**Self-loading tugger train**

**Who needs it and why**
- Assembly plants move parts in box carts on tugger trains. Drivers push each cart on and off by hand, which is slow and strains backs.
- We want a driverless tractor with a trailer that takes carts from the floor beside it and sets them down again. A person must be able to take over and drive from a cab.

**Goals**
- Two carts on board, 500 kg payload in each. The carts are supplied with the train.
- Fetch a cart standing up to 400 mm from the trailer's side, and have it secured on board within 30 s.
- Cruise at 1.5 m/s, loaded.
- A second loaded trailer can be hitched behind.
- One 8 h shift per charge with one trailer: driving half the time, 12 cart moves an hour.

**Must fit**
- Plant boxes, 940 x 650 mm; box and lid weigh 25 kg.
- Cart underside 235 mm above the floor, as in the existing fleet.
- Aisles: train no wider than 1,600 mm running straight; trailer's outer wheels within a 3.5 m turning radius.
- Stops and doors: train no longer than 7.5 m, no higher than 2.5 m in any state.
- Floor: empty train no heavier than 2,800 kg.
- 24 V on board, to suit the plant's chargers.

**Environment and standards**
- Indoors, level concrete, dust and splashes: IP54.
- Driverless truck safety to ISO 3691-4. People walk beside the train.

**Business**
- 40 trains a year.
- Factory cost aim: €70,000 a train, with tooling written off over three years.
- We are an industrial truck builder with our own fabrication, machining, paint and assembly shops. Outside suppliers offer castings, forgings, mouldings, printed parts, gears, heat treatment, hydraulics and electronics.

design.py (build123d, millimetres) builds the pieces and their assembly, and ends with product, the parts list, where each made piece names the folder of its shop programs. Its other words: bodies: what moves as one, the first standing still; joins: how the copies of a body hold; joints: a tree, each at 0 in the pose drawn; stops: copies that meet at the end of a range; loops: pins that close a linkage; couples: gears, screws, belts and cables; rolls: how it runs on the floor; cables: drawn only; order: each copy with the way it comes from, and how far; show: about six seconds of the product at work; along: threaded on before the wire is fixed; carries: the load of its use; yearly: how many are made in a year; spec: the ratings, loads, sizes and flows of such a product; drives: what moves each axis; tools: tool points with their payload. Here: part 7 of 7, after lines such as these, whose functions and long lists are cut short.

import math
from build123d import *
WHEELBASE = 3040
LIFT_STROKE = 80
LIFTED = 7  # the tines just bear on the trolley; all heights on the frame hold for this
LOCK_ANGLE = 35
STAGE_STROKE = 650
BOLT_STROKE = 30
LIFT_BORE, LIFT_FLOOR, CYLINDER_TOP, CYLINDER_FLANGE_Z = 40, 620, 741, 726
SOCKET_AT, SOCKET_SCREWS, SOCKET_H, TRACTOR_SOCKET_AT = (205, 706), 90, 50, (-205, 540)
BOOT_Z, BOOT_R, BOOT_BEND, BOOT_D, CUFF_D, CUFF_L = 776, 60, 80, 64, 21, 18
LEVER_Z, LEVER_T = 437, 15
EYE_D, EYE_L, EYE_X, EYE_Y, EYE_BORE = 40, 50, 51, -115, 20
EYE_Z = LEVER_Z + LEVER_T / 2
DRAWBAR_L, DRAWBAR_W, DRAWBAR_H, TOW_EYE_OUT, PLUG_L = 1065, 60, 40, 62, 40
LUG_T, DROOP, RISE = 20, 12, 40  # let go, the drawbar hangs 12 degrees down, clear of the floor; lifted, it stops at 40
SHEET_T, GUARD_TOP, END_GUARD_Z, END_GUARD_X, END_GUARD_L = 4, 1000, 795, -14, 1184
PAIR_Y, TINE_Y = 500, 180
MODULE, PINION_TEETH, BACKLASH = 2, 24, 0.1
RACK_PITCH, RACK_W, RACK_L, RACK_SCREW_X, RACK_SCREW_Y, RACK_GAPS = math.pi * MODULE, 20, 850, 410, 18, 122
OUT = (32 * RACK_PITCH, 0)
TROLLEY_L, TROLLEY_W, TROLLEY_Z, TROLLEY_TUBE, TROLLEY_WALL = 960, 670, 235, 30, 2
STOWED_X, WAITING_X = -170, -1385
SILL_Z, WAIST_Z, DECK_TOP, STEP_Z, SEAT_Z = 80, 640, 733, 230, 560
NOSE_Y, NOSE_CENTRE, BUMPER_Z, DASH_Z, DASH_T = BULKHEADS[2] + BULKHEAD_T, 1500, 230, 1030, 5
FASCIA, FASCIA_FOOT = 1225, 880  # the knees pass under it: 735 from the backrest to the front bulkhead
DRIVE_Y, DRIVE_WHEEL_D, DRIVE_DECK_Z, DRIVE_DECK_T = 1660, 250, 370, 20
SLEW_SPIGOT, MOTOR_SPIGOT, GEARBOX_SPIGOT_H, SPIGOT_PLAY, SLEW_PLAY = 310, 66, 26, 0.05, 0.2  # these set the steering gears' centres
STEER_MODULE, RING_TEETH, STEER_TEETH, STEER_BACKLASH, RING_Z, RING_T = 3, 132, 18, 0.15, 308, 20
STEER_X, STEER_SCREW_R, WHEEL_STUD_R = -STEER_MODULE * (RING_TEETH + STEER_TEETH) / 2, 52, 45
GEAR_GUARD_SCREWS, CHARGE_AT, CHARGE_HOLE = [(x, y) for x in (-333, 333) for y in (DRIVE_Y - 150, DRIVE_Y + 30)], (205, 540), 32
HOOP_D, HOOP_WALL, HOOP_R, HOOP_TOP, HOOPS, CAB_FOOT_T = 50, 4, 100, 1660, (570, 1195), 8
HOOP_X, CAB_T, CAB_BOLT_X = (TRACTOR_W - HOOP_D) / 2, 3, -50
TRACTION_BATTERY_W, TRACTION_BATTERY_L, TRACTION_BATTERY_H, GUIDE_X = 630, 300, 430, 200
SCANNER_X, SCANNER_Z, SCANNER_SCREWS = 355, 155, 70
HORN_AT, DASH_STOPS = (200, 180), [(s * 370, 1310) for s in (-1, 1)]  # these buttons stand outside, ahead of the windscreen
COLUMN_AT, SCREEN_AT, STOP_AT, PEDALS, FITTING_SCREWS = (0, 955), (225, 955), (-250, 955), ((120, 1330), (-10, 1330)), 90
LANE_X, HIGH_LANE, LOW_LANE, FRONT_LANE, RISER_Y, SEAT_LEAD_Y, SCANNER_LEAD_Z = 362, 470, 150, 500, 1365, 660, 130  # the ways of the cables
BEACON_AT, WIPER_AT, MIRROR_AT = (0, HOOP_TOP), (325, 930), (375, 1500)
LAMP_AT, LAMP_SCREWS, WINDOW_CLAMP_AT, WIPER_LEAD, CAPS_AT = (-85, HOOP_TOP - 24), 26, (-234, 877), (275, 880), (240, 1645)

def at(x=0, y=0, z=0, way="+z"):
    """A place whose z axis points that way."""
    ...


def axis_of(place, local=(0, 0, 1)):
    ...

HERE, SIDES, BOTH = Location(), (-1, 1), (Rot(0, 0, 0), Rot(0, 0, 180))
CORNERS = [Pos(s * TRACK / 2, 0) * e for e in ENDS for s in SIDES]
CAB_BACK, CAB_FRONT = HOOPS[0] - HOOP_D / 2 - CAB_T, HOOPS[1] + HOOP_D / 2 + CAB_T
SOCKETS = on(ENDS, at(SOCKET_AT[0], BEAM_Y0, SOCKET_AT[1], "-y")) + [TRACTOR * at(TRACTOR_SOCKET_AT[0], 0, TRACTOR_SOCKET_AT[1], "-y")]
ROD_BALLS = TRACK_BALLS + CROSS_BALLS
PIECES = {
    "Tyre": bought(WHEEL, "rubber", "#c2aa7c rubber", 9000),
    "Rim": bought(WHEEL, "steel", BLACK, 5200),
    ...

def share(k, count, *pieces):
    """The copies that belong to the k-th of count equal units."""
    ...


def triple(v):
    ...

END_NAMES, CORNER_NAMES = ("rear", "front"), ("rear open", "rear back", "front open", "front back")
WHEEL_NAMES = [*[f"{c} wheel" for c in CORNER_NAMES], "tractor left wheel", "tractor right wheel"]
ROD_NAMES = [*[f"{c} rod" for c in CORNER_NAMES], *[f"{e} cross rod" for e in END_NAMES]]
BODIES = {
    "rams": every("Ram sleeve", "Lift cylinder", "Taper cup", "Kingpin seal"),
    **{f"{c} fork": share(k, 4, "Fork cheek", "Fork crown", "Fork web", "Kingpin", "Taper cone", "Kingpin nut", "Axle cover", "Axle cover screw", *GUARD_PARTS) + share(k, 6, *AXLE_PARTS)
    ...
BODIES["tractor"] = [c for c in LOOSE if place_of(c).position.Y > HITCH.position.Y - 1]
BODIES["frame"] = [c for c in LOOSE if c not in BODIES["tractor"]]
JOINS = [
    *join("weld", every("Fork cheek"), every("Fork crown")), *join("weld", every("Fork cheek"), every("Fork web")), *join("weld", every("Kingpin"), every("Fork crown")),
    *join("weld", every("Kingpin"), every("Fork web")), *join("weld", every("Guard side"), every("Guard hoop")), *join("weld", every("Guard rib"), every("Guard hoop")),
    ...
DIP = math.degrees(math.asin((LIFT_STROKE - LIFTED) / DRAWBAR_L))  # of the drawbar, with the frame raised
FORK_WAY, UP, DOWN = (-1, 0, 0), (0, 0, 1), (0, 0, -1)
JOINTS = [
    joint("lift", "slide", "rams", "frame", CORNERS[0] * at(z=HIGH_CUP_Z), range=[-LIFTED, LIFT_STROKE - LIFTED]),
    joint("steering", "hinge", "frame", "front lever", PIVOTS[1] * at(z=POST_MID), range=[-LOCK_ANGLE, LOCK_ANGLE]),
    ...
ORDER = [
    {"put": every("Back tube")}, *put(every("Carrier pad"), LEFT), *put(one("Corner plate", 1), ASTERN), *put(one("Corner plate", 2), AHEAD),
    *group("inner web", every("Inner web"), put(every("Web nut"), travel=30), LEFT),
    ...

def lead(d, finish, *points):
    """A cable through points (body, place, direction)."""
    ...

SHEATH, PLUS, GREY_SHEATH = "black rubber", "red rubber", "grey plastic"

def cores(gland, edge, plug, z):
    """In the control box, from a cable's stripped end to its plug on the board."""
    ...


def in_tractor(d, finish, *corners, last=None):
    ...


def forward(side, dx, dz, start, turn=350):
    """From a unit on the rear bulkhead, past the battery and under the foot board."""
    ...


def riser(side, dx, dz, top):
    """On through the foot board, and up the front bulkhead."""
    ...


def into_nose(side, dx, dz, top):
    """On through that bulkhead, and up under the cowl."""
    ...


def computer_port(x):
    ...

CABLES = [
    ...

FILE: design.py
    *[cores(k, -1, plug, 38 + 2.4 * (k % 4)) for k, plug in enumerate(("contactor", "rear driver", "front socket", "scanner", "front forks", "rear forks"))],
    *[cores(k, 1, plug, 42 + 2.4 * (k % 3)) for k, plug in enumerate(("front driver", "camera", "power pack", "rear socket", "light grid", "rear button"))],
    lead(12, SHEATH, ("frame", (SOCKETS[1] * at(z=151)).position, (0, 1, 0)), ("frame", (-215, 1760, 600), (0, 0.3, -1)), ("drawbar", (-150, 1900, 330), (0.3, 1, 0)), ("drawbar", (-DRAWBAR_W / 2 - 7, 2130, EYE_Z), (0, 1, 0)),
         ("drawbar", (-DRAWBAR_W / 2 - 7, 2220, EYE_Z), (0, 1, 0)), ("drawbar", (-130, 2400, 260), (-0.4, 1, 0)), ("tractor", (-210, 2520, 440), (0, 0.3, 1)), ("tractor", (SOCKETS[2] * at(z=151)).position, (0, 1, 0))),
    lead(12, SHEATH, *[("rear lever", (x, y - WHEELBASE / 2, z), way) for x, y, z, way in ((-45, -15, LEVER_Z, DOWN), (-45, -30, 340, (0.2, -0.2, -1)), (10, -80, 272, (1, -0.9, 0)), (62, -115, 350, (0.1, 0, 1)),
                                                                                          (62, -115, EYE_Z - EYE_D / 2, UP))]),  # carries the next trailer's hose and cable
    *[in_tractor(14, finish, (-TRACTION_BATTERY_W / 2, 600, z), (-LANE_X, 600, z), (-LANE_X, 340, z), (x, 340, 449), (x, 410, 449)) for finish, x, z in ((PLUS, -138, HIGH_LANE - 22), (SHEATH, -120, HIGH_LANE - 7))],
    in_tractor(9, SHEATH, *[(x, y, HIGH_LANE - 22) for x, y in ((TRACTION_BATTERY_W / 2, 600), (LANE_X - 10, 600), (LANE_X - 10, 380))], (138, 380, 469), (138, 435, 469)),
    *[in_tractor(14, finish, (TRACTION_BATTERY_W / 2, 620, z), (x, 620, z), (x, 440, z), (x, 280, z + 25 * s), *[(CHARGE_AT[0], y, CHARGE_AT[1] + 7.5 * s) for y in (150, 0)])
      for finish, s, x, z in ((PLUS, 1, LANE_X - 1, HIGH_LANE + 22), (SHEATH, -1, LANE_X + 4, HIGH_LANE - 23))],
    in_tractor(7, SHEATH, *forward(1, 10, 20, computer_port(0))[:3], (LANE_X + 10, 640, HIGH_LANE + 20), (TRACTION_BATTERY_W / 2, 640, HIGH_LANE + 20)),
    in_tractor(24, SHEATH, *forward(-1, -8, 8, (-95, 410, 449), 300), *into_nose(-1, -8, 8, 960), (0, DRIVE_Y, 960), (0, DRIVE_Y, RING_Z + GEARBOX_SPIGOT_H + 368), last="drive unit"),
    in_tractor(10, SHEATH, *forward(1, 18, 12, (110, 435, 469)), *into_nose(1, 18, 12, 750), (0, DRIVE_Y + 100, 750), (STEER_X, DRIVE_Y, 750), (STEER_X, DRIVE_Y, DRIVE_DECK_Z + DRIVE_DECK_T + 300)),
    *[in_tractor(7, GREY_SHEATH, computer_port(6 * s), (6 * s, 385, 264), (75 * s, 385, z), (75 * s, y, z)) for s, y, z in ((-1, 410, 449), (1, 435, 469))],
    in_tractor(8, GREY_SHEATH, computer_port(-16), (-16, 200, 264), (TRACTOR_SOCKET_AT[0], 100, TRACTOR_SOCKET_AT[1]), (TRACTOR_SOCKET_AT[0], 0, TRACTOR_SOCKET_AT[1])),
    *[in_tractor(6, GREY_SHEATH, *forward(s, 20 * s, -12, computer_port(38 * s)), (s * (LANE_X + 20), 1100, LOW_LANE - 12), *[(s * SCANNER_X, y, SCANNER_LEAD_Z) for y in (1300, NOSE_Y)]) for s in SIDES],
    in_tractor(6, GREY_SHEATH, *forward(-1, 14, 16, computer_port(-28)), *riser(-1, 14, 16, STOP_AT[1]), (STOP_AT[0], RISER_Y - 16, STOP_AT[1]), (STOP_AT[0], FASCIA + 45, STOP_AT[1])),
    *[in_tractor(6, GREY_SHEATH, *forward(1, dx, 0, computer_port(port)), *riser(1, dx, 0, z), (x, RISER_Y, z), (x, FASCIA, z)) for dx, port, (x, z) in ((4, 31, SCREEN_AT), (-4, 25, COLUMN_AT))],
    *[in_tractor(5, GREY_SHEATH, *forward(1, dx, -12, computer_port(port)), (LANE_X + dx, y - back, LOW_LANE - 12), (x, y, LOW_LANE - 12), (x, y, STEP_Z)) for dx, port, back, (x, y) in zip((6, 0), (19, 7), (0, 60), PEDALS)],
    in_tractor(5, GREY_SHEATH, *forward(-1, 10, 24, computer_port(-22))[:3], (10 - LANE_X, 560, HIGH_LANE + 24), (-335, 600, SEAT_Z - 22), (-200, 600, SEAT_Z - 22), (0, SEAT_LEAD_Y, SEAT_Z - 22),
               (0, SEAT_LEAD_Y, SEAT_Z + SHEET_T)),
    in_tractor(5, GREY_SHEATH, *forward(1, -16, 14, computer_port(13))[:3], (LANE_X - 16, 525, HIGH_LANE + 14), (328, 575, HIGH_LANE + 14), (328, 575, 760), (WIPER_LEAD[0], 575, WIPER_LEAD[1]),
               (WIPER_LEAD[0], CAB_BACK - 22, WIPER_LEAD[1]), (WIPER_LEAD[0] + 15, CAB_BACK - 22, 845), (WIPER_AT[0], CAB_BACK - 22, 845), (WIPER_AT[0], CAB_BACK - 22, WIPER_AT[1] - 35)),
    in_tractor(5, GREY_SHEATH, *forward(-1, 20, 4, computer_port(-33))[:3], (20 - LANE_X, 520, HIGH_LANE + 4), (6 - HOOP_X, HOOPS[0], HIGH_LANE + 60), (6 - HOOP_X, HOOPS[0], HOOP_TOP - 66), (66 - HOOP_X, HOOPS[0], HOOP_TOP - 6),
               (0, HOOPS[0], HOOP_TOP), (0, CAB_BACK, HOOP_TOP)),
    *[in_tractor(5, GREY_SHEATH, (STOP_AT[0] + 7 * s, FASCIA + 45, STOP_AT[1]), (STOP_AT[0] + 7 * s, y, STOP_AT[1]), (x, y, STOP_AT[1] + 12 * (s > 0)), (x, y, DASH_Z - 45)) for s, (x, y) in zip(SIDES, DASH_STOPS)],
    in_tractor(5, GREY_SHEATH, *forward(1, -8, -12, computer_port(-10)), (LANE_X - 8, 1000, LOW_LANE - 12), *[(HORN_AT[0], y, HORN_AT[1]) for y in (1200, NOSE_Y)]),
    in_tractor(4, SHEATH, (-24, CAB_BACK - 15, HOOP_TOP - 20), (LAMP_AT[0] + 5, CAB_BACK - 15, HOOP_TOP - 20)),
]

product = {
    "name": "Self-loading tugger train",
    "yearly": 40,
    "pieces": PIECES,
    "bodies": BODIES,
    "joins": JOINS,
    "joints": JOINTS,
    "stops": [
        {"joint": "lift", "at": -LIFTED, "between": ["Lift piston-1", "Lift cylinder-1"]},
        {"joint": "lift", "at": LIFT_STROKE - LIFTED, "between": ["Post barrel-1", "Lift cylinder-1"]},
        *[{"joint": "drawbar", "at": angle, "between": ["Drawbar stop lug-1", "Steering lever-2"]} for angle in (-DROOP, RISE)],
        *[{"joint": "steering", "at": s * LOCK_ANGLE, "between": ["Steering lever-2", "Lock stop-2"]} for s in SIDES],
        *[{"joint": f"{e} reach", "at": -out, "between": [f"Rail stop-{4 * k + 1}", f"Buffer-{2 * k + 1}"]} for k, (e, out) in enumerate(zip(END_NAMES, OUT))],
        *[{"joint": f"{e} reach", "at": STAGE_STROKE - out, "between": [f"Stop sleeve-{2 * k + 1}", f"Stop block-{2 * k + 1}"]} for k, (e, out) in enumerate(zip(END_NAMES, OUT))],
    ],
    "loops": [{"between": [r, other], "type": "ball", "at": triple(b.position), "axis": triple(axis_of(b))}
              for r, (a, b), other in zip(ROD_NAMES, ROD_BALLS, [*[f"{c} fork" for c in CORNER_NAMES], "relay", "relay"])],
    "couples": [
        *[{"follows": f"{e} cross shaft", "drive": f"{e} reach", "ratio": 360 / (PINION_TEETH * RACK_PITCH), "between": [f"Pinion-{2 * k + 1}", f"Rack-{2 * k + 1}"]} for k, e in enumerate(END_NAMES)],
        *[{"follows": f"{e} top stage", "drive": f"{e} reach", "ratio": 1, "cable": True} for e in END_NAMES],
        {"follows": "steering pinion", "drive": "tractor steering", "ratio": -RING_TEETH / STEER_TEETH, "between": ["Steering pinion-1", "Ring gear-1"]},
    ],
    "drives": [
        {"joint": "lift", "by": ["Lift cylinder-1", "Lift piston-1"], "rated": 50000, "peak": 80000, "speed": 20, "brake": True},  # four bores of 40 at 100 and 160 bar; the brake is a holding valve for each ram
        *[{"joint": f"{e} reach", "by": [f"Fork gearmotor-{k + 1}", f"Gearmotor output-{k + 1}"], "rated": 2080, "peak": 4000, "speed": 150, "brake": True} for k, e in enumerate(END_NAMES)],
        *[{"joint": f"lock {k + 1}", "by": share(k, 4, "Lock actuator", "Actuator rod"), "rated": 250, "peak": 400, "speed": 30, "brake": True} for k in range(4)],
        {"joint": "tractor steering", "by": ["Steering motor-1", "Steering shaft-1"], "rated": 240, "peak": 480, "speed": 60, "brake": True},
        {"joint": "traction", "by": ["Gearbox-1", "Gearbox output-1"], "rated": 210, "peak": 800, "speed": 780, "brake": True},
        {"joint": "wiper", "by": ["Wiper motor-1", "Wiper arm-1"], "rated": 3, "peak": 10, "speed": 120},
    ],
    # Only one pair of forks can be out at a time, loading or unloading: two full loads at full reach would tip the trailer
    "tools": [{"on": f"Deck-{2 * k + 1}", "at": [STOWED_X - 2 * out, s * PAIR_Y, TROLLEY_Z], "payload_kg": 500} for k, (s, out) in enumerate(zip(SIDES, OUT))],
    "rolls": {"along": [0, 1, 0], "wheels": [*[[w, f"Tyre-{k + 1}"] for k, w in enumerate(WHEEL_NAMES)], ["traction", "Drive wheel-1"]]},
    "carries": [{"on": share(k, 2, "Deck"), "newtons": 4900} for k in range(2)],
    "cables": CABLES,
    "order": ORDER,
    "show": [
        {"move": {"rear reach": -OUT[0]}, "seconds": 0.6},
        {"move": {"front reach": (STOWED_X - WAITING_X) / 2}, "seconds": 1.1},
        {"move": {"lift": LIFT_STROKE - LIFTED, "drawbar": -DIP, "hitch.lean": -DIP}, "seconds": 0.7},
        {"move": {"front reach": 0, "waiting trolley": WAITING_X - STOWED_X}, "seconds": 1.2},
        {"move": {f"lock {k + 1}": BOLT_STROKE for k in range(4)}, "seconds": 0.3},
        {"move": {"roll": 1200}, "seconds": 1.2},
        {"move": {"roll": 1600, "steering": 20, "tractor steering": 25, "steering wheel": 90}, "seconds": 1},
    ],
    "spec": {"grams": 2682000, "volts": 24, "ip": 54,  # the flow is that through one of the four rams
             "flows": [{"of": "oil", "bar": 160, "in": triple((CORNERS[0] * at(z=BOOT_Z + 26)).position), "out": triple((CORNERS[0] * at(z=LIFT_FLOOR + LIFTED / 2)).position), "bore": 6}]},
}
